We rent machine-tending kit, and customers keep asking for a six-axis robot arm for loading machines and packing. It stands on the floor, carries 25 kg at the tool face (gripper included) and reaches 1,800 mm from the base's turning axis to the wrist centre. We'd take 400 a year. These things get craned from site to site, driven into fences and re-rigged by people in a hurry. After a crash, one of our fitters should have it running again within a shift, using hand tools. A single damaged cable must be replaceable by itself, and the axes must be re-zeroed without measuring gear.

It has to work with what we own. The cabinets have six 220 V three-phase drives, and our grippers fit an ISO 9409-1-50-4-M6 flange. The floor plates are 400 mm square: the foot must fit on one, though the sockets may overhang. Our small crane means it can't weigh more than 240 kg. The base should turn at least 300°. I want 150°/s or better on the three big axes and 360°/s on the wrist axes, and the part back in the same place within ±0.2 mm. It must be IP54, with 6 bar air available near the forearm and somewhere to bolt a valve block.

Aim for €15,000 to build, without the cabinet. The maker is a machine shop that works with a local foundry. It can't grind gear teeth, its oven can't heat-treat castings, and there's no money for tooling that only pays off in the thousands.

The designer's answer:

**Holding 25 kg at full stretch**

The shoulder axis, J2, decides most of this robot. With the arm level and straight, the tool face is 1.79 m from J2, so the payload asks 25 × 9.81 × 1.79 = 439 N m. The links ask more than the payload does. I estimate about 1,170 N m in all, to be tested on the first arm. Lifting at 1 g doubles the payload's share, so I take 500 N at the tool face as the moving load.

A balancer could carry half of the weight. On a 100 mm crank it would pull nearly 6 kN, with two more pivots to wear and a spring that a rental fitter has to respect. I leave it out and let the drive hold everything. A 3 kW motor of 9.6 N m through a 161:1 reducer gives 9.6 × 161 × 0.85 = 1,314 N m. The reducer is rated at 1,225 N m, and that is the limit. At 180°/s the motor turns 30 × 161 = 4,830 rpm, just under its 5,000.

Planetary reducers would be cheaper. But 3 arc minutes of play at 1.89 m from J1 is 1.6 mm at the tool, which rules them out for ±0.2 mm. The three big axes get bought cycloidal reducers, which also contain the main bearings. For J3 the payload asks 241 N m and the links, by my estimate, about as much again. The reducer is rated at 600 N m, and a 2 kW motor gives 6.4 × 120 × 0.8 = 614. J1 lifts nothing, so its 690 N m rated and 2,070 N m peak go into acceleration.

With 5% to spare at J2, the links beyond it can't be iron, which weighs 2.6 times as much as aluminium. The crane limit says the same. Upper arm, elbow, forearm, fork and wrist body are A356-T6 sand castings, which the foundry delivers heat-treated. Milling the upper arm from plate would start with about 80 kg of metal and turn most of it into chips, and die casting needs tooling that 400 a year won't repay. The shank is a closed box, about 182 × 88 mm outside and 162 × 69 inside. At J2's peak of 3,060 N m it sees 3.06e6 × 91 / 19.8e6 = 14 MPa. The foundry's wall thickness governs here, not strength. The base stands still and is grey iron. The turret carries the overhung shoulder and the stop lugs, so it is ductile iron.

The joints hold by friction. The upper arm has 21 M8 screws of class 12.9 at 24 kN, fifteen at 66 mm radius and six at 50: 24 × 0.15 × 1.29 m = 4.6 kN m, against the 3.06 peak. At the elbow, twelve M10 on a 90 mm circle hold 12 × 38 × 0.15 × 0.045 = 3.1 kN m against 1.5. Their heads would sink into cast aluminium, so a steel ring lies under them. Pilots centre these joints and diamond pins only clock them, so neither joint fights two tight dowels.

**A clear way for the cables**

A J1 motor on the axis would be simplest, but then the cables must wrap round the outside of a base that turns more than 300°. I put the motor 120 mm off the axis, on the turret, and drive a hollow reducer through a spur pair of 34 and 126 teeth. The total ratio is 36.75 × 126 / 34 = 136. A fixed tube of 50.8 mm bore runs up the middle. The wires rise through it loose and twist over 490 mm between two holds. From the turret they continue in a 30 mm conduit outside the arm, where a fitter can see and reach it.

For the wrist, I could keep all motors at the elbow and run nested shafts down the forearm. That needs bevel gears at the wrist with ground teeth, which this shop can't make. Small motors in the wrist cost about 45 N m at J2 and need only wires. So J5 has a 400 W motor lying across the fork, with a toothed belt to an 80:1 strain-wave unit, and J6 has a 200 W motor behind a second unit inside the wrist body.

The wires have to cross the forearm's roll axis, J4. A motor in line with it would plug the hole. A hypoid pair with the pinion 22 mm off centre leaves a hollow spindle, and the narrowest place on the way is a 34 mm acetal liner with rounded mouths. A 750 W motor under the elbow drives the pinion through a 34:68 spur pair: 2.4 × 50 × 0.7 = 84 N m. I rate J4 at 80. With the wrist bent square, the payload at the tool face asks 245 × 0.09 = 22 N m of J4 or J5, and J5 has 63. With the load 150 mm beyond the face it is 245 × 0.24 = 59 N m before the wrist's own weight, so each gripper has to be worked out.

The hypoid pair is bought lapped. The four spur gears are made here: hobbed, carburised and ground only in the bore. Each tooth is thinned by 0.08 module, so that what the quench moves doesn't bind the mesh.

**Crashes, cables and zeros**

The J1 stop is a 23 mm pin hanging from the turret, which meets a tongue on the base. At the drive's peak it takes 2,070 / 0.156 = 13.3 kN, 58 mm below its socket. That is 650 MPa in bending, under the 750 MPa yield of tempered 42CrMo4 at this thickness. By my estimate a crash at full speed brings over 1 kJ, and then the pin bends. That's deliberate: a set screw holds it, and a new one is a short turned bar with one groove. J2 and J3 land on polyurethane blocks, at J2 with 3,060 / 0.141 / (42 × 30) = 17 MPa. A full-speed crash hits harder, and the blocks and the cast lugs behind them have yet to be sized for it.

Both ends of the main conduit open into printed nylon boxes with screwed lids. Every lead or smaller conduit that leaves them sits in its own slit grommet and nothing is potted, so a single lead should draw out, except that the motor leads still share an earth splice. An injection mould for 400 hoods a year wouldn't pay. The brackets are 3 mm sheet, lasered and folded, with clinched nuts where a spanner can't reach.

Zeroing needs two plain gauges: a 6 mm key for J1 and J6, and a 4 mm pin for J2 to J5. All motors have absolute encoders, backed up by cells on a small board in the base.

**Putting it together**

The turret goes onto the base with its reducer, then J2 and the upper arm, then the elbow and J3. The hypoid mesh is set with peel shims before the forearm goes on. Its bearing cups and the spindle are slip fits, so it can be tried and corrected. The wrist is built on the bench and bolted to the forearm with six M8. The arm harness also comes from the bench: its socket modules are lowered through the J1 tube, and the branches are laid into the open boxes.

**Check against the request**

- Payload: 25 kg by calculation, 1,170 N m against 1,225 at J2. The margin is thin and rests on estimated link masses, so it is to be tested, once the finished links have been weighed.
- Reach: met, 100 + 805 + 896 = 1,801 mm.
- Base turn: met, 340° against 300°. The pin stops it about 1° beyond each end.
- Speed: to be tested with the chosen motors. 150°/s asks about 3,400, 4,030 and 3,000 rpm of J1, J2 and J3, and 360°/s asks 3,000 of J4 and 4,800 of J5 and J6. Lifting 25 kg at full stretch at 150°/s takes 1,170 × 2.62 / 0.85 = 3.6 kW from J2's 3 kW motor, so it can only do that for a moment. How often must be worked out from the working cycle.
- ±0.2 mm: to be tested. The J1 spur mesh alone allows about 0.13 mm of lost motion at full stretch, and no encoder sits on an output. The play of the bought reducers comes on top, and has to be added from their makers' data.
- Mass: met on an estimate of 215 kg against 240, of which about 2 kg are cables, to be confirmed on the scales.
- Craning from site to site: missed until the robot can hang from eyes of its own.
- Foot: met, 340 mm square on a 400 mm plate. The sockets overhang.
- Tool flange: met, four M6 on a 50 mm circle round a 31.5 mm pilot. 220 V supply: the voltage fits, but the buyer must be asked whether the drives give J2 its 16 A, and three times that for seconds, and read these encoders.
- Air and valve block: met, with a 10 bar union in the elbow's rear cover and four M8 bosses on top.
- IP54: to be tested. Covers have gaskets and J1 to J4 have shaft seals; J5 and J6 rely on their bought reducers and a sealed bearing.
- Back in work within a shift: to be tested. Zeroing without measuring gear: met.
- A single cable by itself: missed for the motor leads, to be tested for the rest. The motor leads share one earth splice in the base, which has to be remade when one of them is changed. An earth bar with a separate screw for each motor's lead must replace it before release. The connector plate is full, so the bar's place has to be worked out: a fitter must reach its screws through the base's rear opening, and its leads must clear the other wires.
- €15,000: not costed, so not shown until quotes for castings and bought parts are added up. Sand castings, home-made spur gears, printed boxes and the missing balancer serve it.

One weak spot can't stay. The robot has no lifting eyes, so the crane has to take it in slings. If one slips, 215 kg come down beside the riggers, so before release the robot must get lifting eyes from which it hangs upright when folded. What has to be worked out is the folded pose with its centre of mass, and places for the eyes where the casting bears the load and the slings clear the arm, the motors and the conduit. The model doesn't have these eyes yet, and it still has the shared earth splice instead of the earth bar.

The other weak spots stay open too. The outside conduit bends to about two diameters over J2 and J3; run from end to end all day it will wear, so it is a spare part, and its life is to be tested. J4 and J5 have no hard stops and must get them (J6 has none either, but none of the robot's own cables cross it), J3's rear stop lies 43° beyond its range and must move up to it, and J5's range must be limited to suit each gripper. Shimming the hypoid pair takes a skilled hand, so the spare for a crash has to be a whole elbow, ready shimmed, and a few casting edges must be filed before paint.

design.py (build123d, millimetres) builds the pieces and their assembly, and ends with product, the parts list, where each made piece names the folder of its shop programs. Its other words: bodies: what moves as one, the first standing still; joins: how the copies of a body hold; joints: a tree, each at 0 in the pose drawn; couples: gears, screws, belts and cables; order: each copy with the way it comes from, and how far; show: about six seconds of the product at work; stands: false if it is held, hung or bolted down; mounted: what a wall, door or bench holds; yearly: how many are made in a year; spec: the ratings, loads, sizes and flows of such a product; drives: what moves each axis; tools: tool points with their payload; harnesses: wires and cables with their ends, holds and runs, cut to length. Part 1 of 5:

FILE: design.py
"""Six-axis industrial robot arm: 25 kg payload, 1800 mm reach. Cast links, cycloidal main axes, hypoid forearm roll, strain wave wrist."""

import math
from bisect import bisect
from functools import cache
from itertools import accumulate
from typing import NamedTuple

from build123d import *


UP, DOWN, FORE, AFT, FAR, NEAR = (0, 0, 1), (0, 0, -1), (1, 0, 0), (-1, 0, 0), (0, 1, 0), (0, -1, 0)

# ---- Axes
J2_X, J2_Z = 100, 460
ARM_L = 805  # J2 to J3
ELBOW_RISE = 195  # J3 to the forearm's axis
FOREARM_L = 875  # J3 to the wrist centre
FLANGE_X = 90  # wrist centre to the tool face

# ---- Foundry and fits
DRAFT = 1.5
BLEND, SMALL_BLEND = 5, 3  # where a cast boss, rib or wall meets the body
STOCK = 3  # on machined faces of castings
PLAY = 0.04  # comes off every pilot
PRESS, LIGHT_PRESS = 0.015, 0.01  # interference of a dowel or a large bearing ring, and of a small ring
LIP = 0.3  # by which a seal's lip and rim are drawn into what they press on
FLOAT, SHIM = 0.3, 0.5  # end play of a floating ring; nominal pack of setting shims
LEAD = 0.5  # lead-in chamfer
EDGE_BREAK = 0.3  # round the milled faces of the castings, and at the mouths of their open holes
PITCH = {3: 0.5, 4: 0.7, 5: 0.8, 6: 1, 8: 1.25, 10: 1.5, 12: 1.75, 16: 2}
CLEAR = {3: 3.4, 4: 4.5, 5: 5.5, 6: 6.6, 8: 9, 10: 11, 12: 13.5, 16: 18}
HEAD = {3: 5.5, 4: 7, 5: 8.5, 6: 10, 8: 13, 10: 16, 12: 18}  # ISO 4762
BUTTON_HEAD = {5: 9.5, 6: 10.5}  # ISO 7380
CAP, BUTTON, HEX, GRUB, PLUG = "ISO4762", "ISO7380", "ISO4017", "ISO4026", "DIN906"
SOCKET = {3: 2.5, 4: 3, 5: 4, 6: 5, 8: 6, 10: 8, 12: 10}
KEY = {14: (5, 2.3), 17: (5, 2.3), 19: (6, 2.8), 22: (6, 2.8)}  # DIN 6885: width, and depth in the hub
SHEET, PLATE, GASKET = 3.04, 4.76, 1  # 11 gauge and 3/16 inch steel; nitrile sheet
K_FACTOR = 0.38
PLUG_D, PLUG_PITCH, PLUG_L = 10, 1, 8  # grease plug DIN 906 M10x1
CORE_PLUG_D, CORE_PLUG_L, CORE_PLUG_PRESS = 50, 8, 0.16  # DIN 443
DOWEL_D, DOWEL_L = 6, 16
DOWEL_SLIP = 0.03  # oversize of the reamer, where a piece slips onto two pressed dowels
CARRIER_DOWEL = (8, 20)  # the pilot centres a reducer's carrier, and this diamond pin only clocks it
DIAMOND_LAND, DIAMOND_FLANK = 1.5, 30  # width of a diamond pin's two lands, and the angle of the flats beside them
HARD_WASHER = (8.4, 15, 1.6)  # ISO 7092 M8, 300 HV
ZERO_NOTCH, ZERO_PIN = (16, 6, 2), 4  # at its zero, a straight 6 mm key enters a notch in both links of J1 and J6, and a pin a hole in both links of J2 to J5
J1_ZERO, J1_ZERO_RIB = (128, 67.5, 8), (24, 18, 3)  # radius of the root of both notches, angle and depth
J4_ZERO, J4_ZERO_EAR = 81, (20, 16, 4)  # radius of the pin, on the far side
J5_ZERO = 63  # ahead of the axis, through the near cheek
J6_ZERO = (25, 43, 3)  # both ends of the keyway, on the far side, and its depth in the reducer's face
WASHER = {4: (4.3, 9, 0.8), 5: (5.3, 10, 1), 6: (6.4, 12, 1.6)}  # ISO 7089
CLINCH_HOLE, CLINCH_SHANK, CLINCH_BODY = 8.7, 2.2, (11, 4.1)  # self-clinching nut M6
BACKLASH = 0.08  # off each gear's teeth, in modules; it leaves room for what the quench moves
CORD, CORD_GROOVE, CORD_AT = 2, (2.8, 1.5), 8  # O-rings: cord, the groove's width and depth, and its place on a pilot
CORD_LEAD_IN = (3, 15)  # ISO 3601-2: length and angle of the cone that leads an O-ring into its bore
DECK_RING, GEAR_RING, CARRIER_RING, FORK_RING = 116, 58, 114, 104  # outside diameters of the O-rings in joint faces


# ---- Bought drives
class Servo(NamedTuple):
    flange: float
    corner: float  # across the flange's corners
    plate: float  # thickness of the flange
    body: float
    length: float
    pilot: float
    spigot: float
    pcd: float
    screw: int
    shaft: int
    reach: float  # of the shaft, from the flange
    sockets: tuple  # power and encoder: out from the axis, and back from the flange


SERVO_2KW = Servo(130, 165, 12, 124, 157, 110, 6, 145, 8, 22, 55, ((112, 74), (58, 146)))
SERVO_3KW = SERVO_2KW._replace(length=205, sockets=((112, 74), (58, 194)))
SERVO_750W = Servo(80, 104, 8, 72, 112, 70, 3, 90, 6, 19, 35, ((40, 78), (40, 101)))
TERMINAL_CAPS = [(40, 80, 16), (44, 102, 16)]  # on the back of the J4 motor: out from the axis, back from the flange, length
SERVO_400W = Servo(60, 80, 7, 60, 119, 50, 3, 70, 5, 14, 30, ((34, 26), (34, 42)))
SERVO_200W = SERVO_400W._replace(length=100)
SHAFT_COLLAR, ENCODER_CAP, BRAKE_L, AIR_GAP = 3, 24, 20, 0.5  # the collar lies beyond the spigot
POWER_PLUG, ENCODER_PLUG = (23, 12, 33, 41, 40), (12, 7, 15, 20, 28)  # thread and its length, body, height of the elbow, outlet
STRAIGHT_PLUGS = (12, 7, 18, 46), (12, 7, 15, 46)  # M12 on the J4 motor: thread and its length, body, length
LEAD_SOCKETS = (10.3, 7.3, 6), (13.3, 7.3, 6)  # latching Micro-Fit 2x3 and 2x4 on the two motors inside the wrist
INPUT_HUB, INPUT_WEB, END_WASHER = 34, 6, (9, 28, 3)  # the washer: bore, outside, thickness


class Cycloid(NamedTuple):
    od: float
    pcd: float
    screws: int
    body: float
    nose: float  # this and the next four lie behind the output face
    flange: tuple
    tail: float
    length: float
    spur: tuple
    output: float
    bore: float
    crank: float  # radius of the three crankshafts
    sun: float  # pitch circle of the input gear
    ratio: float


RV1 = Cycloid(250, 232, 16, 210, 8, (8, 34), 56, 62, (64, 74), 180, 64, 70, 101, 36.75)
RV2 = Cycloid(221, 204, 24, 186, 7, (22, 44), 60, 62, (63, 71), 160, 40, 46, 18.4, 161)
RV3 = Cycloid(175, 160, 16, 144, 6, (20, 38), 56, 62, (63, 71), 120, 28, 34, 17, 120)
PIN_RING, MAIN_BEARING, ECCENTRIC, CRANK_D, PILLAR_D = (22, 42), (8, 4, 8), 1.3, (14, 22), 20  # main bearing: inside and outside the output, width


class Wave(NamedTuple):
    nose: float  # all behind the output face
    flange: tuple
    length: float


WAVE_OD, WAVE_PCD, WAVE_SCREWS, WAVE_BODY, WAVE_RATIO = 104, 94, 12, 84, 80  # size 25
WAVE_OUTPUT, WAVE_OUT_PCD, WAVE_OUT_SCREWS, WAVE_BORE = 68, 50, 8, 24
WAVE_TRACK, WAVE_FLANGE, WAVE_CUP, WAVE_TEETH = 8, 12, 63.5, (22, 33)
WAVE5, WAVE6 = Wave(3, (23, 31), 39), Wave(-4, (-4, 11), 37)
THIN_BEARING, ROLLER_BEARING, PINION_BEARING = (80, 100, 10), (80, 120, 16), (17, 40, 13.25)  # bore, outside, width
TAPER_WIDTHS, TAPER_ANGLE = (12, 11), 13  # of the pinion bearing's cone and cup
TUBE_SEAL, FUNNEL_SEAL, SPINDLE_SEAL = (60, 80, 8), (50, 68, 8), (100, 120, 8)
SEAL_CONE = (2, 5.5)  # DIN 3760 lead-in for a lip: off the radius, and its length

# ---- Base
FOOT, FOOT_R, FOOT_WAIST, FOOT_PAD = 340, 25, 318, 78
FOOT_Z = (9, 25)  # underside and top of the foot plate
ANCHOR_SQUARE, FOOT_DOWEL_D, FOOT_DOWEL_Y = 290, 12, 108
BASE_PARTING = 16
BASE_TOP, BASE_DECK = 166, 132
BASE_FLARE = [(149, 23), (143, 28), (139, 36), (130, 85), (127, 140), (124, 147), (117, 150)]  # radius, height
BASE_NECK_R = 114
BOX_X, BOX_W, BOX_TOP = (-250, -180), 224, 153
TUNNEL_W, TUNNEL_TOP, TUNNEL_R, TUNNEL_BLEND = 206, 149, 34, 12
MOUTH_W, MOUTH_Z = 190, (31, 138)
FLOOR_HOLE, FLOOR_COVER_D, FLOOR_SCREW = 196, 236, (63, 90)
STOP_X, STOP_W, STOP_TOP, STOP_SCREW = (-236, -180), 60, 182, (-221, 17)
STOP_DOWEL, STOP_DOWEL_X, STOP_BOSS_Z = (12, 32), (-226, -191), 128  # hardened pins, and the boss under them
TONGUE_X, TONGUE_W, TONGUE_Z, STOP_EDGE = -132, 24, (169, 178), 4
TUNNEL_BOSS = ((-155, 0, 154), 16)
DRAIN_AT, DRAIN_WELL_Y = (-12, 128, 150), 48  # the J1 grease outlet
PANEL_SCREW_Y, PANEL_SCREW_INSET = (-103, -35, 35, 103), 7.5
SOCKET_Y, SOCKET_Z = (-66, -14), 86
SOCKET_SCREWS, SOCKET_CUTOUT = (32, 83), (35, 66)  # heavy-duty size 10B
SOCKET_BODY, SOCKET_FLANGE, INSERT_BACK = (43, 73, 30), 4, 12  # the body: width, length, height
LATCH = [(48, 38), (46, 40), (30, 46), (19, 43), (21, 37), (29, 37), (29, 30), (18, 24), (18, 14), (42, 14)]  # along the socket, and out from the plate
LATCH_PIVOT = (24, 19)
UNION_L, UNION_NUT, LUG_T, EARTH_WASHER = (16, 13), (14, 17, 4), 0.8, (5.3, 10, 0.6)  # thread and body; thread, flats, height; the washer: bore, outside, thickness
UNION_D, UNION_AT, EARTH_AT = 14, (24, 120), (82, 124)  # air inlet and earth screw: y, z
BLANK_AT, BLANK_THREAD, BLANK_HEAD = (54, 121), (20, 4.5), (30, 10)  # the plug in the entry for the user's cable
FRAME_EARTHS = (53, (140, 220))  # under the deck: radius and angles
BOARD, BOARD_AT, BOARD_HOLES, STANDOFF, STANDOFF_STUD = (72, 66, 1.6), (54, 72), (64, 58), 8, 4
CELL_Y, CELL_PEG = (15, -4), (23.2, 6, 2.6)  # AA holders: their rows, and x, y and diameter of a peg
TIE_ARM, TIE_ARM_FOOT, TIE_ARM_SCREWS, TIE_ARM_Z, TIE_WAIST = (20, 18), (5, 28), 28, -39, 6  # length and width; foot each side of the screws
HANGER_AT, HANGER_FOOT, HANGER_DROP, HANGER_W, HANGER_FINGER = (-65, 4), 9, 92, 22, (-30, -17)  # the finger: its tip and its waist

# ---- J1 and turret; heights are from the floor
RV1_Z = 160  # output face
RV1_BOLTS = (142, 9, 12)  # pitch circle, number, thread
TUBE_BORE, TUBE_TOP, TUBE_FLANGE, TUBE_PCD, TUBE_PASSAGE = 50.8, 309, (88, 5), 76, 64
J1_MODULE, J1_TEETH, J1_FACE, J1_GEAR_Z = 1.5, (34, 126), 14, 265
J1_CENTRES = J1_MODULE * sum(J1_TEETH) / 2
CENTRE_GEAR_BORE, CENTRE_GEAR_PCD = 86, 100
J1_MOTOR_BEARING, J1_MOTOR_TURN, J1_MOTOR_Z = 128, 194, 320  # where the motor stands round J1, and where its plugs look
DRUM_R, DRUM_Z, DRUM_BELT = 136, (RV1_Z + RV1.flange[1], 313), 232
DECK_Z, DECK_BOSS, DECK_BEARING_Z = 300, (62, 286), 286
PASSAGE_TOP = 316  # where the cable tube passage leaves the deck
UPRIGHT_Y, WING_Y, PEDESTAL_Y, J2_MOTOR_Y = -80, -58, -35, 10
SHOULDER_R = 112
WING_BACK, CHEST = (125, (-98, 296)), (-5, (118, 232))  # angle on the shoulder ring, and x, z where the edge ends
PEDESTAL_BACK = (150, (-58, 296))
PIN_X, PIN_D, PIN_Z, PIN_BOSS_R = 156, 23, 169, 17
PIN_SOCKET, PIN_GROOVE = 62, (19, 50, 57)  # its depth in the turret; root and edges of the groove for the set screw
STOP_LUGS = [((-24, 388), 17, (-22, 366), 9), ((90, 322), 15, (72, 316), 9)]  # two circles each: x, z and radius
STOP_LUG_Y = -120
J2_MOTOR_TURN = -48

# ---- Upper arm; heights are from J2
RV2_Y = -124  # output face
ARM_PARTING = -128
ARM_ROWS = [(-94, 95, 119, 205), (60, 95, 119, 205), (220, 91, 120, 208), (400, 87, 121, 208), (560, 85, 121, 206), (700, 82, 119, 202), (883, 78, 118, 200)]  # height, half width, inner and outer face
ARM_FULL, ARM_WALL, ARM_HOLLOW = 6, 9, (88, 722)
ARM_WINDOWS = (250, 560)  # core prints on the inner face
ARM_VENT_ROWS = [(190, 120, 208), (320, 121, 208), (470, 121, 207), (630, 120, 204)]  # height, inner and outer face; plugged on both
GEAR_ROOM, GEAR_ROOM_PLAY = 132, 4  # bored round the J3 reducer's spur gears, and so far beyond them
HUB_RECESS, HUB_PAD_Y, HUB_FLOOR_Y = 156, -180, -146
HUB_SCREWS = [(66, a) for a in (-30, -15, 0, 15, 30)] + [(50, -22), (50, 22)]  # radius and angle in each of three groups
HUB_GROUPS = (90, 210, 330)
HUB_EARS, EAR_R, ZERO_R = (-18, 198), 120, (114, 94.5)  # the zero pins of J2 and J3
HUB_DOWEL = (66, 30)  # radius and angle
ARM_FLANGE_Y = (-112, -138)
BUFFER_T, BUFFER_H, BUFFER_PLATE = 14, 30, 2  # thickness with its steel plate, and height off the arm
CAP_SEAT_D, ARM_PLUG_RISE = 82, 55
PAD_Y = -212  # seats of the clamp plates

# ---- Conduit and its clamps
CONDUIT_D, SLEEVE_D, SQUEEZE = 30, 36, 0.6
SADDLE_SPAN, SADDLE_W, SADDLE_T, SADDLE_GAP, SLEEVE_W = 54, 10, 1.5, 24, 16
CLAMP_W, CLAMP_SCREWS = 73, 52
LOW_CLAMP, TOP_CLAMP = (10, 107, -30), (7, 113, -99)  # top edge above the screws, length, spare holes
LOW_CLAMP_Z, LOW_CLAMP_BEND, LOW_CLAMP_TILT, LOW_CLAMP_GRIP = 93, 17, 32, 45
TOP_CLAMP_Z, TOP_CLAMP_GRIP, TOP_CLAMP_TAIL = 754, 20, 20  # the grip is from the step; the tail's angle
TOP_CLAMP_FLATS = (10, 21, 44)  # foot under the screws, step and seat
TIE_PLATE_Z, TIE_PLATE, TIE_SCREWS, TIE_NECK = 395, (50, 90), 37, 18
PLATE_BACKING = 17  # metal under the screws of the plates on the shank
SIDE_CLAMP_AT, SIDE_CLAMP_SLOPE, SIDE_CLAMP_FOLD = (-36, -140, 268), 27, 120
CLIP_AT, CLIP_TILT, CLIP_SPACER, CLIP_REACH, CLIP_T = (-147, 0, 290), 15, 13, 30, 0.6
BRANCH_D, J2_BRANCH_D, LEAD_D, WRIST_CONDUIT_D, DUCT_WALL = 11.6, 12.9, 5.8, 22, 3  # bores for the branches' conduits and sleeves
GROMMETS = {"Conduit grommet": (36, CONDUIT_D), "Wrist grommet": (36, WRIST_CONDUIT_D), "Branch grommet": (18, BRANCH_D), "J2 grommet": (18, J2_BRANCH_D), "Lead grommet": (18, LEAD_D)}  # square and bore
GROMMET_T, GROMMET_LIP = 12, 2
DUCT_BOX, DUCT_LID_T, DUCT_SCREWS, DUCT_INSERT = (68, 60, 39), 5, [(x, y) for x in (-14, 30) for y in (-26, 26)], (3, 4, 6)  # the insert: thread, outside, length
HOOD_Z, HOOD_W, HOOD_EDGE, HOOD_EAR, HOOD_SCREWS = (308, 317, 326), 56, 8, (50, -25, 352), 22  # spigot, deck and shoulder
HOOD_OUTLINE, HOOD_RIM, HOOD_TILT = [(26, 405), (3, 468), (-46, 450), (-37, 420), (-26, 396)], (-32, -1, 466), 20  # x, z
HOOD_WAYS = {  # grommet, the wall that it sits in, its place along that wall, and its depth under the rim
    "m1": ("Branch grommet", AFT, -19, 27), "m2": ("J2 grommet", FAR, 13, 27), "arm": ("Conduit grommet", AFT, 10, 18), "e1": ("Lead grommet", AFT, -19, 9), "e2": ("Lead grommet", FAR, 13, 9)}
MANIFOLD_WAYS = {
    "e4": ("Lead grommet", AFT, 19, 27), "m4": ("Branch grommet", FAR, 4, 27), "tail": ("Conduit grommet", FORE, 0, 18), "wrist": ("Wrist grommet", AFT, -10, 18),
    "e3": ("Lead grommet", AFT, 19, 9), "m3": ("Branch grommet", FAR, 4, 9)}
MANIFOLD_REACH, MANIFOLD_EAR = 42, (24, 16, 6)  # from its screws to the middle of its box
NOSE_SCREWS, NOSE_CLAMP, END_CLAMP, END_CLAMP_FOLD = (42, -100), (-104, -105), (80, -148), 60  # y, z

# ---- Elbow; x is from J3, z from the forearm's axis
RV3_Y, J3_MOTOR_Y, RV3_BOLTS, RV3_SEAT_Y = -74, 16, (90, 12, 10), -52
RV3_DOWEL_PCD, LOAD_RING = 70, (66, 107)
BARREL_R, BARREL_X, NOSE_R, NOSE_X = 107, 215, 90, 274
FLOOR_Z, FLOOR_W = -115, 172
BACK_EDGE = [(95, 125), (84, 10), (62, -88), (53, -101), (38, -105)]  # x, z
KNUCKLE_R, KNUCKLE_ARC, RELIEF_R = 93, (70, 195), 121  # the arc: start and sweep
STRUT, STRUT_POCKET, STRUT_POCKET_Y = [(128, -117), (128, -168), (44, -305)], [(40, -117), (106, -117), (106, -162), (68, -224)], -60  # x, z
ELBOW_LUG, ELBOW_LUG_R, ELBOW_LUG_Y = (13, 34), 90, -109  # the J3 stop lug, which a buffer meets on either radial flank: its angles, inner radius and top
LUG_RECESS, LUG_RECESS_R, LUG_RECESS_DEPTH = (9, 20, 2), 103, 2
REAR_PAD, REAR_PAD_BLEND, TOP_PAD = ((-81, 20), (38, 90)), [(-78, 65), (-54, 73)], ((2, 86), (59, 30))  # on the knuckle: middle from J3, and size
WEB_Y, SKIRT_Y, WEB_EDGE = -86, -73, [(118, -250), (185, -153), (240, -110)]
LID_X, LID_RISE, LID_D, LID_PCD, LID_SCREWS, LID_MOUTH = 97, 5, 194, 182, 10, 158
BULKHEAD_X = (160, 178)
TOP_BOSSES, TOP_BOSS_Y, TOP_BOSS_Z, TOP_BOSS_D = (125, 193), 45, 115, 19
GLAND_AT, GLAND_D, GLAND_BORE, GLAND_H, OUTLET_AT = (134, 110, -22), 25, 20, 27, (20, -62)
ROLLER_X = 254
RETAINER_D, RETAINER_PCD, RETAINER_X = (149, 136), 138, (285, 290)  # its two steps
SPINDLE_BORE, SPINDLE_PCD, SPINDLE_SCREWS, SPINDLE_X = 46, 64, 8, (247, 304)  # its rear and front end
SPINDLE_PILOT, SPINDLE_CONE = 94, 8
RETAINER_GAP, RETAINER_RING = 0.5, (125.6, 1.1)  # the retainer bears on the bearing's outer ring alone; diameter and depth of the seat for the O-ring in its gap
LINER_SEAT, LINER_BORE, LINER_MOUTH, LINER_X, LINER_PLAY = 42, 34, 3, 342, 0.2  # its seat in the forearm, bore, radius at both ends, front end
SEAL_PLATE, SEAL_PLATE_PCD, FUNNEL_X = (100, 124, 6), 113, 156  # pilot, flange and its thickness
RING_D, RING_X, HYPOID_RATIO = (82, 110), (209, 232), 25
PINION_AT, PINION_BEARINGS_Z, PINION_SHIM, RING_SHIM = (200, -22), (-120, -85), (33, 39.8), (80.2, 94)  # the bearings: the backs of their cones
J4_MODULE, J4_TEETH, J4_FACE, J4_GEAR_Z = 1, (34, 68), 12, -118
J4_CENTRES = J4_MODULE * sum(J4_TEETH) / 2
J4_MOTOR_BEARING, J4_MOTOR_Z = 117, -151  # where the motor stands round the hypoid pinion
CASE_OUTLINE = [(133, 83), (133, -32), (172, -69), (256, -69), (256, 68), (190, 83)]  # x, y
CASE_SCREWS, CASE_DOWELS = [(245, -57), (238, 57), (153, -36), (177, 75)], [(246, 30), (146, 74)]  # a round dowel and a diamond pin
SUMP_AT, SUMP, SUMP_Z, SUMP_CHAMFER = (236, -14), (31, 30, 9), -192, (3, 30)  # the chamfer: where it begins from the middle, and its angle

# ---- Forearm tube; x is from J3
TUBE_ROWS = [(294, 75, 74.5, 2), (335, 74, 72, 2.2), (400, 80, 75, 3.2), (490, 85, 77, 4.2), (580, 86, 75, 4.5), (644, 86, 74, 4.5)]  # x, half width, half height, fullness
LINK_WALL, TUBE_ENDS, TUBE_MOUTH, ROOT_BOSS = 6, 28, 96, (82, 12)
JOINT_SCREWS = [(y, z) for y in (-54, 54) for z in (-62, 62)] + [(-73, -1), (-73, -17)]
JOINT_DOWELS = [(0, 61), (0, -61)]  # a round dowel and a diamond pin

# ---- Fork and wrist; all from the wrist centre
FORK_ROWS = [(-231, 86, 74, 4.5), (-190, 86, 73, 4.5), (-115, 86, 68, 4.5), (-75, 85, 67, 4.5), (-20, 84, 70, 4.5)]
HEAD_R, HEAD_H = 83, 154
DROP, DROP_TAIL, DROP_R, DROP_SWEEP = [(24, 77), (-20, 77)], -86, 42, 40  # a cheek: both ends of its flat, and its round tail
WIRE_CHANNEL = [(-180, -62, 30, 30, 28), (-118, -64, 30, 30, 28), (-108, -71, 30, 15, 28), (-72, -72, 26, 16, 26), (-40, -77, 30, 13, 24)]  # x, y, z, width, height
CHEEK_Y, THROAT_R = (58, 88), 102
POCKET_X, POCKET_R, POCKET_NOSE = (-190, -111), 3.3, (10, 18)  # radius behind, and ahead in the side and corner pockets
CORNER_POCKET, SIDE_POCKET = (45, 51), (-65, -28, 10)  # floor y and edge z; floor y and both edges z
COVER_H, COVER_WALL, COVER_GRIP = (16, 24), 4, 11  # cable side, belt side
BELT_BAY_X, BELT_BAY_H = -199, 100
CABLE_COVER_SCREWS, CABLE_COVER_BOLT = [(-71, 0), (54, 50), (54, -50)], (30, 55)  # x, z
BELT_COVER_SCREWS = [(x, s * z) for x, z in ((54, 50), (-16, 68), (-88, 42), (-190, 42)) for s in (1, -1)]
WAVE5_Y, J5_PLATE_Y = 45, 74
BELT_PITCH, BELT_W, BELT_TEETH, PULLEY_TEETH, PULLEY_Y, PULLEY_HUB, PULLEY_L = 5, 9, 80, 24, 85, 7, 21
BELT_BACK, BELT_LAND, BELT_TOOTH, PULLEY_HUB_D = 1.17, 0.57, (1.5, 0.55), 26  # HTD 5M, from the pitch line; a tooth's radius and depth
BELT_SPAN = BELT_PITCH * (BELT_TEETH - PULLEY_TEETH) / 2
J5_PLATE, J5_PLATE_SCREWS, JACK_X, JACK_BLOCK = (66, 88), (36, 74), -80, (10, 32, 14)
WRIST_R, WRIST_NOSE_R, WRIST_TAIL, WRIST_HUB_R, WRIST_Y = 51, 55, -80, 50, (-59, 54)
TRUNNION_PILOT, TRUNNION_BORE, TRUNNION_PCD, TRUNNION_LIP = 62, 54, 70, 3
WAVE6_X, ADAPTER_T, ADAPTER_PCD, ADAPTER_PILOT = 80, 10, 72, 60
TOOL_PCD, TOOL_RECESS, TOOL_PILOT = 50, (31.5, 6), (63, 6)  # ISO 9409-1-50-4-M6
LEAD_CLIP, CHEEK_CLIP_AT, TRUNNION_CLIP_TURN = (6.4, 12, 9), (63, 100), 240  # bore, reach and width; radius and angle


# ======== Places ========
def polar(radius, angle, about=(0, 0)):
    return about[0] + radius * math.cos(math.radians(angle)), about[1] + radius * math.sin(math.radians(angle))


def toward(angle):
    return (*polar(1, angle), 0)


def plane(at, out, across=None):
    """A work plane at a point, looking out."""
    return Plane(origin=at, z_dir=out, x_dir=across or (FAR if abs(Vector(out).X) > 0.99 else FORE))


def place(at, out=UP, across=None):
    return plane(at, out, across).location


def ring(at, out, pcd, count, start=None):
    """Points on a pitch circle; without a start they straddle the centre lines."""
    first = 180 / count if start is None else start
    return [tuple(plane(at, out).from_local_coords(polar(pcd / 2, first + 360 * k / count))) for k in range(count)]


def corners(width, height):
    return [(a * width / 2, b * height / 2) for a, b in ((1, 1), (-1, 1), (-1, -1), (1, -1))]


def side(y):
    """The upright plane at y."""
    return Plane.XZ.offset(-y)


# ======== Machined features: each piece lists its own, and its program cuts the same list ========
class Flat(NamedTuple):
    """A milled face or pocket floor. size: a diameter, or width, height and corner radius; over: the metal above it."""
    name: str
    at: tuple
    out: tuple
    size: object
    over: float = STOCK + 1
    cored: float = 0  # diameter that is open already
    free: bool = False  # nothing stands beside it
    across: tuple = None


class Bore(NamedTuple):
    """A round seat, sunk from its mouth. fit: H7, with a lead-in."""
    name: str
    at: tuple
    out: tuple
    d: float
    depth: float
    cored: float = 0
    fit: bool = False


class Groove(NamedTuple):
    """An O-ring's groove in a face; d is its middle."""
    name: str
    at: tuple
    out: tuple
    d: float


class Flare(NamedTuple):
    """An O-ring's lead-in at the far end of a bore, cut through that bore. at: where the cone begins; depth: to where it is clear of the casting."""
    name: str
    at: tuple
    out: tuple
    d: float
    depth: float = 1.5 * CORD_LEAD_IN[0]


class Holes(NamedTuple):
    """Drilled, tapped ("tap") or reamed ("ream") holes. sink: a counterbore's diameter and depth."""
    name: str
    spots: list
    out: tuple
    d: float
    depth: float
    kind: str = "drill"
    through: bool = False
    sink: tuple = None
    fine: float = 0

    @property
    def pitch(self):
        return self.fine or PITCH[self.d]

    @property
    def drill(self):
        """Diameter and depth of the drilled hole."""
        if self.kind == "tap":
            return round(self.d - self.pitch + 0.01, 1), self.depth + (0 if self.through else 2 * self.pitch)
        if self.kind == "ream":
            return round(self.d - (0.2 if self.d <= 13 else 0.5), 1), self.depth + (0 if self.through else 1)
        return self.d, self.depth

    def shifted(self, by):
        return [tuple(Vector(p) + Vector(self.out) * by) for p in self.spots]

    def seats(self, lift=0, frame=Location()):
        """Where the screws of these holes bear."""
        return [frame * place(p, self.out) for p in self.shifted(lift)]


def clearance(name, spots, out, thread, depth, sink=None):
    return Holes(name, spots, out, CLEAR[thread], depth, through=True, sink=sink)


def ring_seat(at, out, d, cored=0, depth=CORD_GROOVE[1]):
    """The recess for an O-ring in a joint face."""
    return Bore("O-ring seat", at, out, d, depth, cored)


def grease_ports(name, spots, out, depth, sink=None):
    return Holes(name, spots, out, PLUG_D, depth, "tap", True, sink, PLUG_PITCH)


def blind_port(name, spots, out, length):
    """A grease plug's thread, and the way that is drilled on from it."""
    return grease_ports(name, spots, out, 13)._replace(through=False), Holes("grease way", spots, out, 8, length, through=True)


def zero_notch(root, out, away, depth):
    """A notch whose floor begins at the root and runs out of the piece."""
    return Flat("zero notch", tuple(Vector(root) + Vector(away) * ZERO_NOTCH[0] / 2), out, ZERO_NOTCH, depth, across=away)


def turned(profile, at=Plane.XY, corner=0):
    """A body of revolution about the plane's z, through (radius, height) points; corner rounds them."""
    with BuildPart() as spun:
        with BuildSketch(Plane.XZ) as half:
            with BuildLine():
                Polyline(*profile, close=True)
            make_face()
            if corner:
                fillet([v for v in half.vertices() if v.X > corner], corner)
        revolve(axis=Axis.Z)
    return spun.part.moved(at.location)


def tube(bore, outside, low, high, at=Plane.XY):
    return turned([(bore / 2, low), (outside / 2, low), (outside / 2, high), (bore / 2, high)], at)


def broken(profile, size=LEAD):
    """A turned profile with its square outer corners chamfered."""
    points = []
    for a, b, c in zip(profile[-1:] + profile, profile, profile[1:] + profile[:1]):
        back, on = ((Vector(p) - Vector(b)).normalized() for p in (a, c))
        points += [tuple(Vector(b) + way * size)[:2] for way in (back, on)] if b[0] and back.cross(on).Z < -0.99 else [b]
    return points


def stepped(start, outside, inside=None, edge=LEAD):
    """A turned profile that begins at a height; each step is a diameter and the height at which it ends."""
    def wall(steps):
        return [(d / 2, z) for (d, high), low in zip(steps, [start] + [z for _, z in steps]) for z in (low, high)]

    profile = wall(outside) + wall(inside or [(0, outside[-1][1])])[::-1]
    return broken(profile, edge) if edge else profile


def cord_groove(d, z):
    """An O-ring groove in a pilot."""
    return tube(d - 2 * CORD_GROOVE[1], d + 2, z - CORD_GROOVE[0] / 2, z + CORD_GROOVE[0] / 2)


def keyway(shaft, low, high, less=0):
    with BuildPart() as slot:
        with Locations((0, 0, low)):
            Box(shaft / 2 + KEY[shaft][1] - less, KEY[shaft][0], high - low, align=(Align.MIN, Align.CENTER, Align.MIN))
    return slot.part


def removed(cut):
    """The metal that a feature takes away."""
    if isinstance(cut, Flat):
        with BuildPart() as metal:
            with BuildSketch(plane(cut.at, cut.out, cut.across)):
                RectangleRounded(*cut.size) if isinstance(cut.size, tuple) else Circle(cut.size / 2)
            extrude(amount=cut.over)
        return [metal.part]
    if isinstance(cut, Groove):
        return [tube(cut.d - CORD_GROOVE[0], cut.d + CORD_GROOVE[0], -CORD_GROOVE[1], 0, plane(cut.at, cut.out))]
    if isinstance(cut, Flare):
        return [boss(cut.at, cut.out, cut.d, cut.depth, CORD_LEAD_IN[1])]
    if isinstance(cut, Bore):
        r = cut.d / 2
        mouth = [(r + LEAD, 0), (r, -LEAD)] if cut.fit else [(r, 0)]
        return [turned([(0, 0), *mouth, (r, -cut.depth), (0, -cut.depth)], plane(cut.at, cut.out))]
    steps = [cut.sink] * bool(cut.sink) + [(cut.d, cut.depth)] + [cut.drill] * (cut.drill[1] > cut.depth)
    tops = [0] + [depth for _, depth in steps]
    hole = turned([(0, 0), *[(d / 2, -z) for (d, depth), top in zip(steps, tops) for z in (top, depth)], (0, -tops[-1])])
    return [hole.moved(place(p, cut.out)) for p in cut.spots]


def machine(cuts):
    """Cuts the listed features into the part that is being built."""
    for cut in cuts:
        add(removed(cut), mode=Mode.SUBTRACT)


# ======== Cast forms ========
def drafted(sketch, out, length, edge=0, angle=DRAFT):
    """A sketch drawn out with draft; edge rounds its far end."""
    seat = plane(sketch.faces()[0].center(), out)
    with BuildPart() as prism:
        extrude(seat.to_local_coords(sketch.faces()[0]), amount=length, dir=UP)
        draft(prism.faces().sort_by(Axis.Z)[1:-1], Plane.XY, angle)
        if edge:
            fillet(prism.faces().sort_by(Axis.Z)[-1].edges(), edge)
    return prism.part.moved(seat.location)


def boss(at, out, d, height, draft=2):
    """A round boss whose top lies at the point, widening to its root."""
    return turned([(0, 0), (d / 2, 0), (d / 2 + height * math.tan(math.radians(draft)), -height), (0, -height)], plane(at, out))


def pad(at, out, size, height, across=None, draft=2):
    """A rounded rectangular pad whose top lies at the point, widening to its root."""
    grow = height * math.tan(math.radians(draft))
    with BuildPart() as block:
        with BuildSketch(plane(at, out, across)):
            RectangleRounded(*size)
        with BuildSketch(plane(at, out, across).offset(-height)):
            RectangleRounded(size[0] + 2 * grow, size[1] + 2 * grow, size[2] + grow)
        loft(ruled=True)
    return block.part


def end_draft(x, way, reach=130, at=Plane.XY):
    """What comes off a casting's end at x so that it leaves the sand both ways from the parting, y = 0."""
    back = x - way * reach * math.tan(math.radians(1))
    with BuildPart() as wedge:
        with BuildSketch(at):
            Polygon((back, reach), (x, 0), (back, -reach), (x + 30 * way, -reach), (x + 30 * way, reach), align=None)
        extrude(amount=300, both=True)
    return wedge.part


def gate_flat(at, away, out, width, depth):
    """The small flat that is left where the runner is milled off."""
    return Flat("gate", tuple(Vector(at) + Vector(away) * 12), out, (24, width + 20, 10), depth, across=away)


def pear(a, ra, b, rb):
    """Two circles and their common tangents, as a sketch."""
    way = math.degrees(math.atan2(b[1] - a[1], b[0] - a[0]))
    half = math.degrees(math.acos((ra - rb) / math.dist(a, b)))
    with BuildSketch() as outline:
        with BuildLine():
            back = ThreePointArc(polar(ra, way + half, a), polar(ra, way + 180, a), polar(ra, way - half, a))
            front = ThreePointArc(polar(rb, way - half, b), polar(rb, way, b), polar(rb, way + half, b))
            Line(back @ 1, front @ 0)
            Line(front @ 1, back @ 0)
        make_face()
    return outline.sketch


def section(x, y0, y1, z0, z1, n, mid, slope):
    """The outline across a link at x. n: 2 an ellipse, 6 nearly square. Both halves lean in from the parting, mid, by slope."""
    y, half, edges = (y0 + y1) / 2, (y1 - y0) / 2, []
    for high in (z1 - mid, z0 - mid):
        lean = min(slope * abs(high), 0.6 * half)
        turns = [k * math.pi / 400 for k in range(401)]
        rise = [abs(math.sin(t)) ** (2 / n) if 0 < k < 400 else 0 for k, t in enumerate(turns)]
        fine = [Vector(x, y + (half - lean * r) * math.copysign(abs(math.cos(t)) ** (2 / n), math.cos(t)), mid + high * r) for t, r in zip(turns, rise)]
        run = [0, *accumulate((b - a).length for a, b in zip(fine, fine[1:]))]
        spots = [(bisect(run, s := run[-1] * k / 12) - 1, s) for k in range(1, 12)]
        points = [fine[0], *(fine[i] + (fine[i + 1] - fine[i]) * ((s - run[i]) / (run[i + 1] - run[i])) for i, s in spots), fine[-1]]
        ways = [Vector(0, -lean, way * high).normalized() * min(run[-1] / 12, 1.5 * abs(high)) for way in (1, -1)]
        edges.append(Edge.make_spline(points, ways, parameters=list(range(13)), scale=False))
    return Wire(edges)


def barrel_end(row, depth):
    """Rows that close a link round a joint's axis."""
    x, y0, y1, z0, z1, n, mid = row
    steps = [(f, 1 - (1 - f) ** 4 * 1.3) for f in (0.12, 0.2, 0.3, 0.4, 0.5, 0.6, 0.7, 0.8, 0.87, 0.93, 0.97, 0.99, 1)]
    return [(x + depth * (1 - math.sqrt(1 - f * f)), y0 * f, y1 * f, mid + (z0 - mid) * g, mid + (z1 - mid) * g, n, mid) for f, g in steps]


def even(rows):
    """Rows at even steps, on curves that pass through the given ones and never overshoot them."""
    steps = [math.hypot(b[0] - a[0], max(abs(v - u) for u, v in zip(a[1:5], b[1:5]))) for a, b in zip(rows, rows[1:])]
    rates = [[(v - u) / h for u, v in zip(a, b)] for a, b, h in zip(rows, rows[1:], steps)]
    slopes = [rates[0], *([2 * p * q / (p + q) if p * q > 0 else 0 for p, q in zip(a, b)] for a, b in zip(rates, rates[1:])), rates[-1]]
    out, count = [], min(max(round(sum(steps) / 20), 10), 56)
    for i in range(count):
        s, k = i * sum(steps) / (count - 1), 0
        while k < len(steps) - 1 and s > steps[k]:
            s, k = s - steps[k], k + 1
        t, h = s / steps[k], steps[k]
        out.append([(1 + 2 * t) * (1 - t) ** 2 * a + t * (1 - t) ** 2 * h * p + t * t * (3 - 2 * t) * b + t * t * (t - 1) * h * q
                    for a, b, p, q in zip(rows[k], rows[k + 1], slopes[k], slopes[k + 1])])
    return out


def flowing(rows, at=Plane.XY):
    """A smooth link along the plane's x, through rows (x, y0, y1, z0, z1, fullness, parting)."""
    rows = even(rows)
    near = [(rows[max(k - 1, 0)], rows[min(k + 1, len(rows) - 1)]) for k in range(len(rows))]
    steep = [min(math.hypot(1, abs(b[2] - a[2]) / (b[0] - a[0])), 4) for a, b in near]
    return Solid.make_loft([at * section(*r, math.tan(math.radians(DRAFT)) * s) for r, s in zip(rows, steep)])


# ======== Base ========
PANEL_Z = (BASE_PARTING + BOX_TOP) / 2
PANEL_H = BOX_TOP - BASE_PARTING
FLOOR_SEAT = FOOT_Z[0] + SHEET + GASKET
CARRIER_BOLTS = clearance("carrier bolts", ring((0, 0, RV1_Z), UP, *RV1_BOLTS[:2], 0), UP, RV1_BOLTS[2], RV1_Z - BASE_DECK)
TUBE_TAPS = Holes("cable tube screws", ring((0, 0, BASE_DECK), DOWN, TUBE_PCD, 4), DOWN, 5, 10, "tap")
FLOOR_TAPS = Holes("floor cover screws", [(2 * x, 2 * y, FLOOR_SEAT) for x, y in corners(*FLOOR_SCREW)], DOWN, 5, 9, "tap")
STOP_TAPS = Holes("stop block screws", [(STOP_SCREW[0], s * STOP_SCREW[1], BOX_TOP) for s in (1, -1)], UP, 8, 18, "tap")
STOP_PINS = Holes("stop block dowels", [(x, 0, BOX_TOP) for x in STOP_DOWEL_X], UP, STOP_DOWEL[0], STOP_DOWEL[1] / 2, "ream")
DECK_RING_SEAT = ring_seat((0, 0, RV1_Z), UP, DECK_RING, TUBE_SEAL[0] - 10)
PANEL_TAPS = Holes("connector plate screws", [(BOX_X[0], y, z) for z in (BASE_PARTING + PANEL_SCREW_INSET, BOX_TOP - PANEL_SCREW_INSET) for y in PANEL_SCREW_Y], AFT, 5, 13, "tap")
FOOT_HOLES = clearance("fixture holes", [(x, y, FOOT_Z[1]) for x, y in corners(100, FOOT_WAIST - 18)], UP, 8, FOOT_Z[1] - FOOT_Z[0])
MARK_TAP = Holes("for the zero mark", [(0, -BASE_FLARE[4][0] - 1, 135)], NEAR, 4, 5, "tap")
J1_OUTLET, J1_OUTLET_WAY = blind_port("J1 grease outlet", [DRAIN_AT], FAR, DRAIN_AT[1] - DRAIN_WELL_Y)
J1_OUTLET_WAY = J1_OUTLET_WAY._replace(through=False)
FRAME_EARTH_TAPS = Holes("frame earth screws", [(*polar(FRAME_EARTHS[0], angle), BASE_DECK) for angle in FRAME_EARTHS[1]], DOWN, 5, 10, "tap")
HANGER_TAPS = Holes("tie hanger screws", [(HANGER_AT[0] + s * TIE_ARM_SCREWS / 2, HANGER_AT[1], BASE_DECK) for s in (1, -1)], DOWN, 4, 9, "tap")
BASE_CUTS = [
    *[Flat("foot pad", (x, y, 0), DOWN, (FOOT_PAD + 6, FOOT_PAD + 6, 10)) for x, y in corners(FOOT - FOOT_PAD, FOOT - FOOT_PAD)],
    Flat("floor cover seat", (0, 0, FLOOR_SEAT), DOWN, FLOOR_COVER_D + 2, STOCK + 2, FLOOR_HOLE - 4),
    Flat("bolt seat under the deck", (0, 0, BASE_DECK), DOWN, RV1_BOLTS[0] + 28, cored=TUBE_SEAL[0] - 10),
    Bore("cable tube seat", (0, 0, BASE_DECK), DOWN, TUBE_SEAL[0], RV1_Z - BASE_DECK + 1, TUBE_SEAL[0] - 8, True),
    TUBE_TAPS, FLOOR_TAPS, FRAME_EARTH_TAPS, HANGER_TAPS,
    clearance("floor bolts", [(x, y, 0) for x, y in corners(ANCHOR_SQUARE, ANCHOR_SQUARE)], DOWN, 16, FOOT_Z[1]),
    Holes("floor dowels", [(ANCHOR_SQUARE / 2, s * FOOT_DOWEL_Y, 0) for s in (1, -1)], DOWN, FOOT_DOWEL_D, FOOT_Z[1], "ream", True),
    Flat("top of the neck", (0, 0, BASE_TOP), UP, 2 * DRUM_R + 8, cored=RV1.output - 12, free=True),
    Bore("carrier pilot", (0, 0, BASE_TOP), UP, RV1.output, BASE_TOP - RV1_Z, TUBE_SEAL[0] - 10, True),
    Flat("stop block seat", (sum(STOP_X) / 2, 0, BOX_TOP), UP, (STOP_X[1] - STOP_X[0] + 10, STOP_W + 12, 10)),
    *[Flat("floor bolt seat", (x, y, FOOT_Z[1] - 2), UP, 34, 3, 16) for x, y in corners(ANCHOR_SQUARE, ANCHOR_SQUARE)],
    DECK_RING_SEAT, CARRIER_BOLTS, STOP_TAPS, STOP_PINS,
    Bore("grease well", (DRAIN_AT[0], DRAIN_WELL_Y, RV1_Z), UP, 10, RV1_Z - DRAIN_AT[2] + 5),
    zero_notch((*polar(*J1_ZERO[:2]), BASE_TOP - J1_ZERO[2]), UP, toward(J1_ZERO[1]), J1_ZERO[2]),
    *[Flat("connector face", (BOX_X[0] - 12, 0, PANEL_Z - 2 * out[2]), out, (24, BOX_W + 26, 10), PANEL_H / 2 + 3) for out in (UP, DOWN)],
    *[gate_flat((FOOT / 2 - 2, s * (FOOT - FOOT_PAD) / 2, FOOT_Z[1]), FORE, DOWN, 50, FOOT_Z[1])._replace(name="datum edge") for s in (1, -1)],
    PANEL_TAPS, FOOT_HOLES, MARK_TAP, J1_OUTLET, J1_OUTLET_WAY,
]


@cache
def base_form():
    rear = BOX_X[0] - STOCK - 2
    with BuildPart() as form:
        with BuildSketch(Plane.XZ):  # flared body and neck
            with BuildLine():
                for k in (0, 2, 4):
                    ThreePointArc(*BASE_FLARE[k:k + 3])
                Polyline(BASE_FLARE[-1], (BASE_NECK_R, BOX_TOP), (BASE_NECK_R - 0.5, BASE_TOP + STOCK), (RV1.output / 2 - STOCK, BASE_TOP + STOCK),
                         (RV1.output / 2 - STOCK - 1, RV1_Z + STOCK), (0, RV1_Z + STOCK), (0, BASE_PARTING), (BASE_FLARE[0][0], BASE_PARTING), BASE_FLARE[0])
            make_face()
        revolve(axis=Axis.Z)
        with BuildSketch(Plane.YZ.offset(BOX_X[1] - 10)) as tunnel:  # cable tunnel
            Polygon((-TUNNEL_W / 2 - 2, BASE_PARTING), (TUNNEL_W / 2 + 2, BASE_PARTING), (TUNNEL_W / 2 - 2, TUNNEL_TOP), (2 - TUNNEL_W / 2, TUNNEL_TOP), align=None)
            fillet(tunnel.vertices().group_by(Axis.Y)[-1], TUNNEL_R)
        extrude(amount=130)
        fillet([edge for edge in form.edges(Select.NEW) if edge.center().Z > BASE_PARTING + 1], TUNNEL_BLEND)
        with BuildSketch(Plane.XY.offset(BASE_PARTING), mode=Mode.PRIVATE) as box:  # connector box
            with Locations(((rear + BOX_X[1] + 2) / 2, 0)):
                Rectangle(BOX_X[1] + 2 - rear, BOX_W + 4)
            fillet(box.vertices().group_by(Axis.X)[-1], 8)
            fillet(box.vertices().group_by(Axis.X)[0], 6)
        add(drafted(box.sketch, UP, PANEL_H - 0.5, 3, 1.1))
        fillet(form.edges(Select.NEW), BLEND)
        with BuildSketch(Plane.XY.offset(BASE_PARTING), mode=Mode.PRIVATE) as foot:
            Rectangle(FOOT_WAIST, FOOT_WAIST)
            with Locations(*corners(FOOT - FOOT_PAD, FOOT - FOOT_PAD)):
                RectangleRounded(FOOT_PAD, FOOT_PAD, FOOT_R)
            fillet([v for v in foot.vertices() if abs(max(abs(v.X), abs(v.Y)) - FOOT_WAIST / 2) < 0.01], 12)
        add(drafted(foot.sketch, UP, FOOT_Z[1] - BASE_PARTING, 3))
        add(drafted(foot.sketch, DOWN, BASE_PARTING - FOOT_Z[0]))
        for x, y in corners(FOOT - FOOT_PAD, FOOT - FOOT_PAD):
            add(pad((x, y, -STOCK), DOWN, (FOOT_PAD - 2, FOOT_PAD - 2, FOOT_R - 1), FOOT_Z[0] + STOCK))
        add(pad((sum(STOP_X) / 2 - 1, 0, BOX_TOP + STOCK), UP, (STOP_X[1] - STOP_X[0] - 2, STOP_W, 6), 6))
        add(pad((0, 6 - BASE_NECK_R, BASE_TOP + STOCK), UP, (30, 26, 3), 24))  # zero mark
        add(pad((*polar(DRUM_R - J1_ZERO_RIB[0] / 2, J1_ZERO[1]), BASE_TOP + STOCK), UP, J1_ZERO_RIB, BASE_TOP - BASE_PARTING, toward(J1_ZERO[1])))  # brings the zero notch out to the turret's rim
        add(pad((DRAIN_AT[0], DRAIN_AT[1] - 12.5, BASE_TOP - 4), UP, (26, 24, 3), 130))
        add(boss(TUNNEL_BOSS[0], UP, TUNNEL_BOSS[1], 7, 10))
        for angle in (45, -45):  # ribs to the front feet
            for radius, z, size in ((150, FOOT_Z[1] - 3, 13), (129, 60, 10), (118, 135, 7)):
                with BuildSketch(Plane.XY.offset(z)):
                    with Locations(polar(radius, angle)):
                        Circle(size)
            loft()
    return form.part

@cache
def base_room():
    """The hollow that the core leaves, open to the floor, the rear and the reducer"""
    hole, seat = TUBE_SEAL[0] / 2 - STOCK, RV1_BOLTS[0] / 2 + 12
    with BuildPart() as room:
        for x, width, radius in ((BOX_X[0] - 10, MOUTH_W, 8), (BOX_X[1] - 24, MOUTH_W, 8), (BOX_X[1] - 8, TUNNEL_W - 20, TUNNEL_R - 8), (-50, TUNNEL_W - 20, TUNNEL_R - 8)):
            with BuildSketch(Plane.YZ.offset(x)):
                with Locations((0, sum(MOUTH_Z) / 2)):
                    RectangleRounded(width, MOUTH_Z[1] - MOUTH_Z[0], radius)
        loft(ruled=True)
        add(tube(0, FLOOR_HOLE - 16, 0, BASE_TOP), mode=Mode.SUBTRACT)  # the tunnel ends short of the carrier bolts' seat
        add(turned([(0, 0), (FLOOR_HOLE / 2, 0), (FLOOR_HOLE / 2, 25), (122, 29), (127, 36), (120, 85), (117, 132), (108, 141), (seat + 6, 141),
                    (seat, BASE_DECK - STOCK), (hole, BASE_DECK - STOCK), (hole, BASE_TOP + 5), (0, BASE_TOP + 5)], corner=SMALL_BLEND))
        add(pad((sum(STOP_X) / 2, 0, STOP_BOSS_Z), DOWN, (STOP_X[1] - STOP_X[0], STOP_W - 10, 8), 12, draft=20), mode=Mode.SUBTRACT)
    return room.part


def make_base():
    with BuildPart() as base:
        add(base_form())
        add(base_room(), mode=Mode.SUBTRACT)
        machine(BASE_CUTS)
    return base.part


# ======== Turret ========
J1_MOTOR_AT = (*polar(J1_CENTRES, J1_MOTOR_BEARING), J1_MOTOR_Z)
J2_MOTOR_AT = (J2_X, J2_MOTOR_Y, J2_Z)
J1_MOTOR_WAY = (*polar(1, J1_MOTOR_TURN), 0)
J2_MOTOR_WAY = tuple(Plane.XZ.from_local_coords(polar(1, J2_MOTOR_TURN)))
SIDE_CLAMP = plane(SIDE_CLAMP_AT, NEAR, (-math.cos(math.radians(SIDE_CLAMP_SLOPE)), 0, -math.sin(math.radians(SIDE_CLAMP_SLOPE))))
SEAL_Z = DECK_BEARING_Z + THIN_BEARING[2] + 2
RV1_TAPS = Holes("J1 case screws", ring((0, 0, DRUM_Z[0]), DOWN, RV1.pcd, RV1.screws), DOWN, 8, 16, "tap")
PIN_BORE = Holes("stop pin socket", [(PIN_X, 0, DRUM_BELT)], DOWN, PIN_D, PIN_SOCKET, "ream")
PIN_SET_TAP = Holes("stop pin set screw", [(PIN_X, PIN_GROOVE[0] / 2 + 12, DRUM_BELT + sum(PIN_GROOVE[1:]) / 2)], FAR, 6, 11, "tap", True)
J2_ZERO = polar(ZERO_R[0], HUB_EARS[1])
J1_MOTOR_TAPS = Holes("J1 motor screws", ring(J1_MOTOR_AT, UP, SERVO_2KW.pcd, 4, J1_MOTOR_TURN + 45), UP, 8, 15, "tap")
RV2_TAPS = Holes("J2 case screws", ring((J2_X, UPRIGHT_Y, J2_Z), NEAR, RV2.pcd, RV2.screws), NEAR, 8, 16, "tap")
J2_MOTOR_TAPS = Holes("J2 motor screws", ring(J2_MOTOR_AT, NEAR, SERVO_3KW.pcd, 4, J2_MOTOR_TURN + 45), FAR, 8, 15, "tap")
SIDE_TAPS = Holes("side clamp screws", [tuple(SIDE_CLAMP.from_local_coords((0, s * 24))) for s in (1, -1)], NEAR, 6, 9, "tap")
HOOD_TAPS = Holes("cable hood screws", [(HOOD_EAR[0] + s * HOOD_SCREWS / 2, *HOOD_EAR[1:]) for s in (1, -1)], FAR, 6, 11, "tap")
CLIP_TAP = Holes("conduit clip screw", [CLIP_AT], tuple(Plane.XZ.from_local_coords(polar(1, 180 - CLIP_TILT))), 6, 14, "tap")
J1_PORTS = grease_ports("J1 grease ports", [(*polar(94, angle), DRUM_Z[1] + 1.5) for angle in (45, 200, 280)], UP, 18)
J2_PORTS, J2_WAYS = blind_port("J2 grease inlet and vent", ring((J2_X, J2_MOTOR_Y + STOCK, J2_Z), NEAR, 150, 2, J2_MOTOR_TURN + 90), FAR, J2_MOTOR_Y + STOCK - UPRIGHT_Y - 29)
TURRET_CUTS = [
    Flat("J1 case face", (0, 0, DRUM_Z[0]), DOWN, 2 * DRUM_R + 6, STOCK + 3, RV1.body - 10, True),
    Bore("J1 case pilot", (0, 0, DRUM_Z[0]), DOWN, RV1.body, 32, RV1.body - 8, True),
    Flat("bearing boss", (0, 0, DECK_BEARING_Z), DOWN, 2 * DECK_BOSS[0] + 6, cored=54),
    Bore("centre gear bearing seat", (0, 0, DECK_BEARING_Z), DOWN, THIN_BEARING[1] - PRESS, THIN_BEARING[2] + FLOAT, 54, True),
    Bore("relief over the inner ring", (0, 0, SEAL_Z - 2), DOWN, THIN_BEARING[1] - 6, 2, 54),
    Bore("seal seat", (0, 0, SEAL_Z), DOWN, TUBE_SEAL[1], TUBE_SEAL[2], 54, True),
    Bore("cable tube passage", (0, 0, SEAL_Z + TUBE_SEAL[2]), DOWN, TUBE_PASSAGE, 22, 54),
    Flare("lead-in for the hood's O-ring", (0, 0, PASSAGE_TOP - CORD_LEAD_IN[0]), DOWN, TUBE_PASSAGE),
    Flat("stop pin seat", PIN_BORE.spots[0], DOWN, 2 * PIN_BOSS_R + 2, STOCK + 2),
    RV1_TAPS, PIN_BORE, PIN_SET_TAP, zero_notch((*polar(*J1_ZERO[:2]), DRUM_Z[0] + J1_ZERO[2]), DOWN, toward(J1_ZERO[1]), J1_ZERO[2]),
    Flat("J1 motor pad", J1_MOTOR_AT, UP, (SERVO_2KW.flange + 14, SERVO_2KW.flange + 14, 20), STOCK + 3, across=J1_MOTOR_WAY),
    Bore("J1 motor pilot", J1_MOTOR_AT, UP, SERVO_2KW.pilot, SERVO_2KW.spigot + 1, fit=True),
    Bore("J1 pinion passage", (*J1_MOTOR_AT[:2], J1_MOTOR_Z - SERVO_2KW.spigot - 1), UP, 60, 15),
    J1_MOTOR_TAPS, J1_PORTS,
    Flat("J2 case face", (J2_X, UPRIGHT_Y, J2_Z), NEAR, 2 * SHOULDER_R + 6, cored=RV2.body - 12),
    Bore("J2 case pilot", (J2_X, UPRIGHT_Y, J2_Z), NEAR, RV2.body, RV2.tail - RV2.flange[1] + 2, RV2.body - 24, True),
    Flat("side clamp seat", SIDE_CLAMP_AT, NEAR, (36, 84, 10), across=tuple(SIDE_CLAMP.x_dir)),
    RV2_TAPS, SIDE_TAPS, Holes("J2 zero pin", [(J2_X + J2_ZERO[0], UPRIGHT_Y, J2_Z + J2_ZERO[1])], NEAR, ZERO_PIN, 9, "ream"),
    Flat("J2 motor face", J2_MOTOR_AT, FAR, (SERVO_3KW.flange + 3, SERVO_3KW.flange + 3, 10), across=J2_MOTOR_WAY),
    Flat("cable hood seat", HOOD_EAR, FAR, (58, 34, 10)),
    Bore("J2 motor pilot", J2_MOTOR_AT, FAR, SERVO_3KW.pilot, SERVO_3KW.spigot + 1, fit=True),
    Bore("J2 input gear passage", (J2_X, J2_MOTOR_Y - SERVO_3KW.spigot - 1, J2_Z), FAR, 46, 20),
    J2_MOTOR_TAPS, HOOD_TAPS, J2_PORTS, J2_WAYS, CLIP_TAP,
]


def upright(angle, heel):
    """The outline of the turret's upright: its back leaves the shoulder ring at the angle and sweeps down to the heel."""
    with BuildSketch(side(WING_Y)) as outline:
        with BuildLine():
            crown = CenterArc((J2_X, J2_Z), SHOULDER_R, CHEST[0], angle - CHEST[0])
            TangentArc(crown @ 1, heel, tangent=crown % 1)
            TangentArc(crown @ 0, CHEST[1], tangent=-(crown % 0))
            Polyline(CHEST[1], (60, DRUM_BELT), (60, heel[1]), heel)
        make_face()
        fillet([v for v in outline.vertices() if v.Y < DRUM_Z[1]], 12)
    return outline.sketch


def shoulder_room():
    """The room for the J2 reducer's tail, its spur gears and the hub of its input gear"""
    r, floor = RV2.body / 2 - STOCK, UPRIGHT_Y - J2_MOTOR_Y + 22
    return turned([(0, 4), (r, 4), (r - 1, -24), (r - 4, -30), (65, -30), (60, -35), (58, floor + 5), (53, floor), (0, floor)], plane((J2_X, UPRIGHT_Y, J2_Z), NEAR))


@cache
def turret_form():
    low, top = DRUM_Z[0] - STOCK, DRUM_Z[1]
    with BuildPart() as form:
        with BuildSketch(Plane.XZ) as drum:
            Polygon((0, low - 2), (DRUM_R, low - 2), (DRUM_R, DRUM_BELT - 4), (DRUM_R - 1, DRUM_BELT), (DRUM_R - 2, top), (0, top + 4), align=None)
            fillet(drum.vertices().sort_by(Axis.Y)[-2], 6)
        revolve(axis=Axis.Z)
        add(end_draft(low - 1.5, -1, DRUM_R + 4, plane((0, 0, 0), AFT, UP)), mode=Mode.SUBTRACT)
        add(pad((*J1_MOTOR_AT[:2], top), UP, (SERVO_2KW.flange + 2, SERVO_2KW.flange + 2, 22), top - DRUM_BELT, J1_MOTOR_WAY, -2))  # pinion housing
        add(pad((*J1_MOTOR_AT[:2], J1_MOTOR_Z + STOCK), UP, (SERVO_2KW.flange + 4, SERVO_2KW.flange + 4, 22), 14, J1_MOTOR_WAY, 0))
        add(boss(CLIP_AT, CLIP_TAP.out, 16, 22, 8))
        fillet(form.edges(Select.NEW), SMALL_BLEND)
        add(drafted(upright(*WING_BACK), NEAR, WING_Y - UPRIGHT_Y - 1, 5))
        add(drafted(upright(*PEDESTAL_BACK), FAR, PEDESTAL_Y - WING_Y, 8))
        with BuildSketch(Plane.YZ.offset(112)):  # gusset under the J2 motor
            Polygon((PEDESTAL_Y - 4, top - 8), (50, top - 8), (44, top + 4), (PEDESTAL_Y - 4, top + 56), align=None)
        extrude(amount=-18)
        fillet(form.edges(Select.NEW), SMALL_BLEND)
        add(boss((J2_X, UPRIGHT_Y - STOCK, J2_Z), NEAR, 2 * SHOULDER_R - 4, 12))
        add(boss((J2_X, J2_MOTOR_Y + STOCK, J2_Z), FAR, SERVO_3KW.corner + 2, J2_MOTOR_Y + 2 * STOCK - PEDESTAL_Y))
        fillet(form.edges(Select.NEW), BLEND)
        add(pad(Vector(HOOD_EAR) + Vector(FAR) * STOCK, FAR, (44, 22, 6), 24))
        fillet(form.edges(Select.NEW), SMALL_BLEND)
        add(pad(tuple(SIDE_CLAMP.offset(STOCK).origin), NEAR, (22, 68, 8), 26, tuple(SIDE_CLAMP.x_dir)))
        fillet(form.edges(Select.NEW), SMALL_BLEND)
        for lug in STOP_LUGS:
            add(drafted(side(UPRIGHT_Y + 2) * pear(*lug), NEAR, UPRIGHT_Y - STOP_LUG_Y - 3, 3, 3))
            fillet(form.edges(Select.NEW), SMALL_BLEND)
        with BuildSketch(Plane.XY.offset(DRUM_BELT - STOCK)):  # boss of the stop pin
            add(pear((PIN_X - 36, 0), 28, (PIN_X, 0), PIN_BOSS_R))
        extrude(amount=top - DRUM_BELT)
        add(shoulder_room(), mode=Mode.SUBTRACT)
    return form.part


@cache
def turret_room():
    """The J1 gear chamber"""
    pilot, wall, low = RV1.body / 2 - STOCK, DRUM_R - 14, DRUM_Z[0]
    with BuildPart() as room:
        add(turned([(0, low - 9), (pilot, low - 9), (pilot, low + 26), (wall, low + 36), (wall, DECK_Z - 8), (wall - 8, DECK_Z - 2), (DECK_BOSS[0] + 8, DECK_Z - 2),
                    (DECK_BOSS[0], DECK_BOSS[1] - STOCK), (29, DECK_BOSS[1] - STOCK), (29, DRUM_Z[1] + 13), (0, DRUM_Z[1] + 13)], corner=SMALL_BLEND))
        add(turned([(0, DRUM_BELT + 10), (46, DRUM_BELT + 10), (52, DRUM_BELT + 16), (52, DECK_Z - 6), (46, DECK_Z), (0, DECK_Z)], plane((*J1_MOTOR_AT[:2], 0), UP)))
    return room.part


def make_turret():
    with BuildPart() as turret:
        add(turret_form())
        add(turret_room(), mode=Mode.SUBTRACT)
        machine(TURRET_CUTS)
    return turret.part
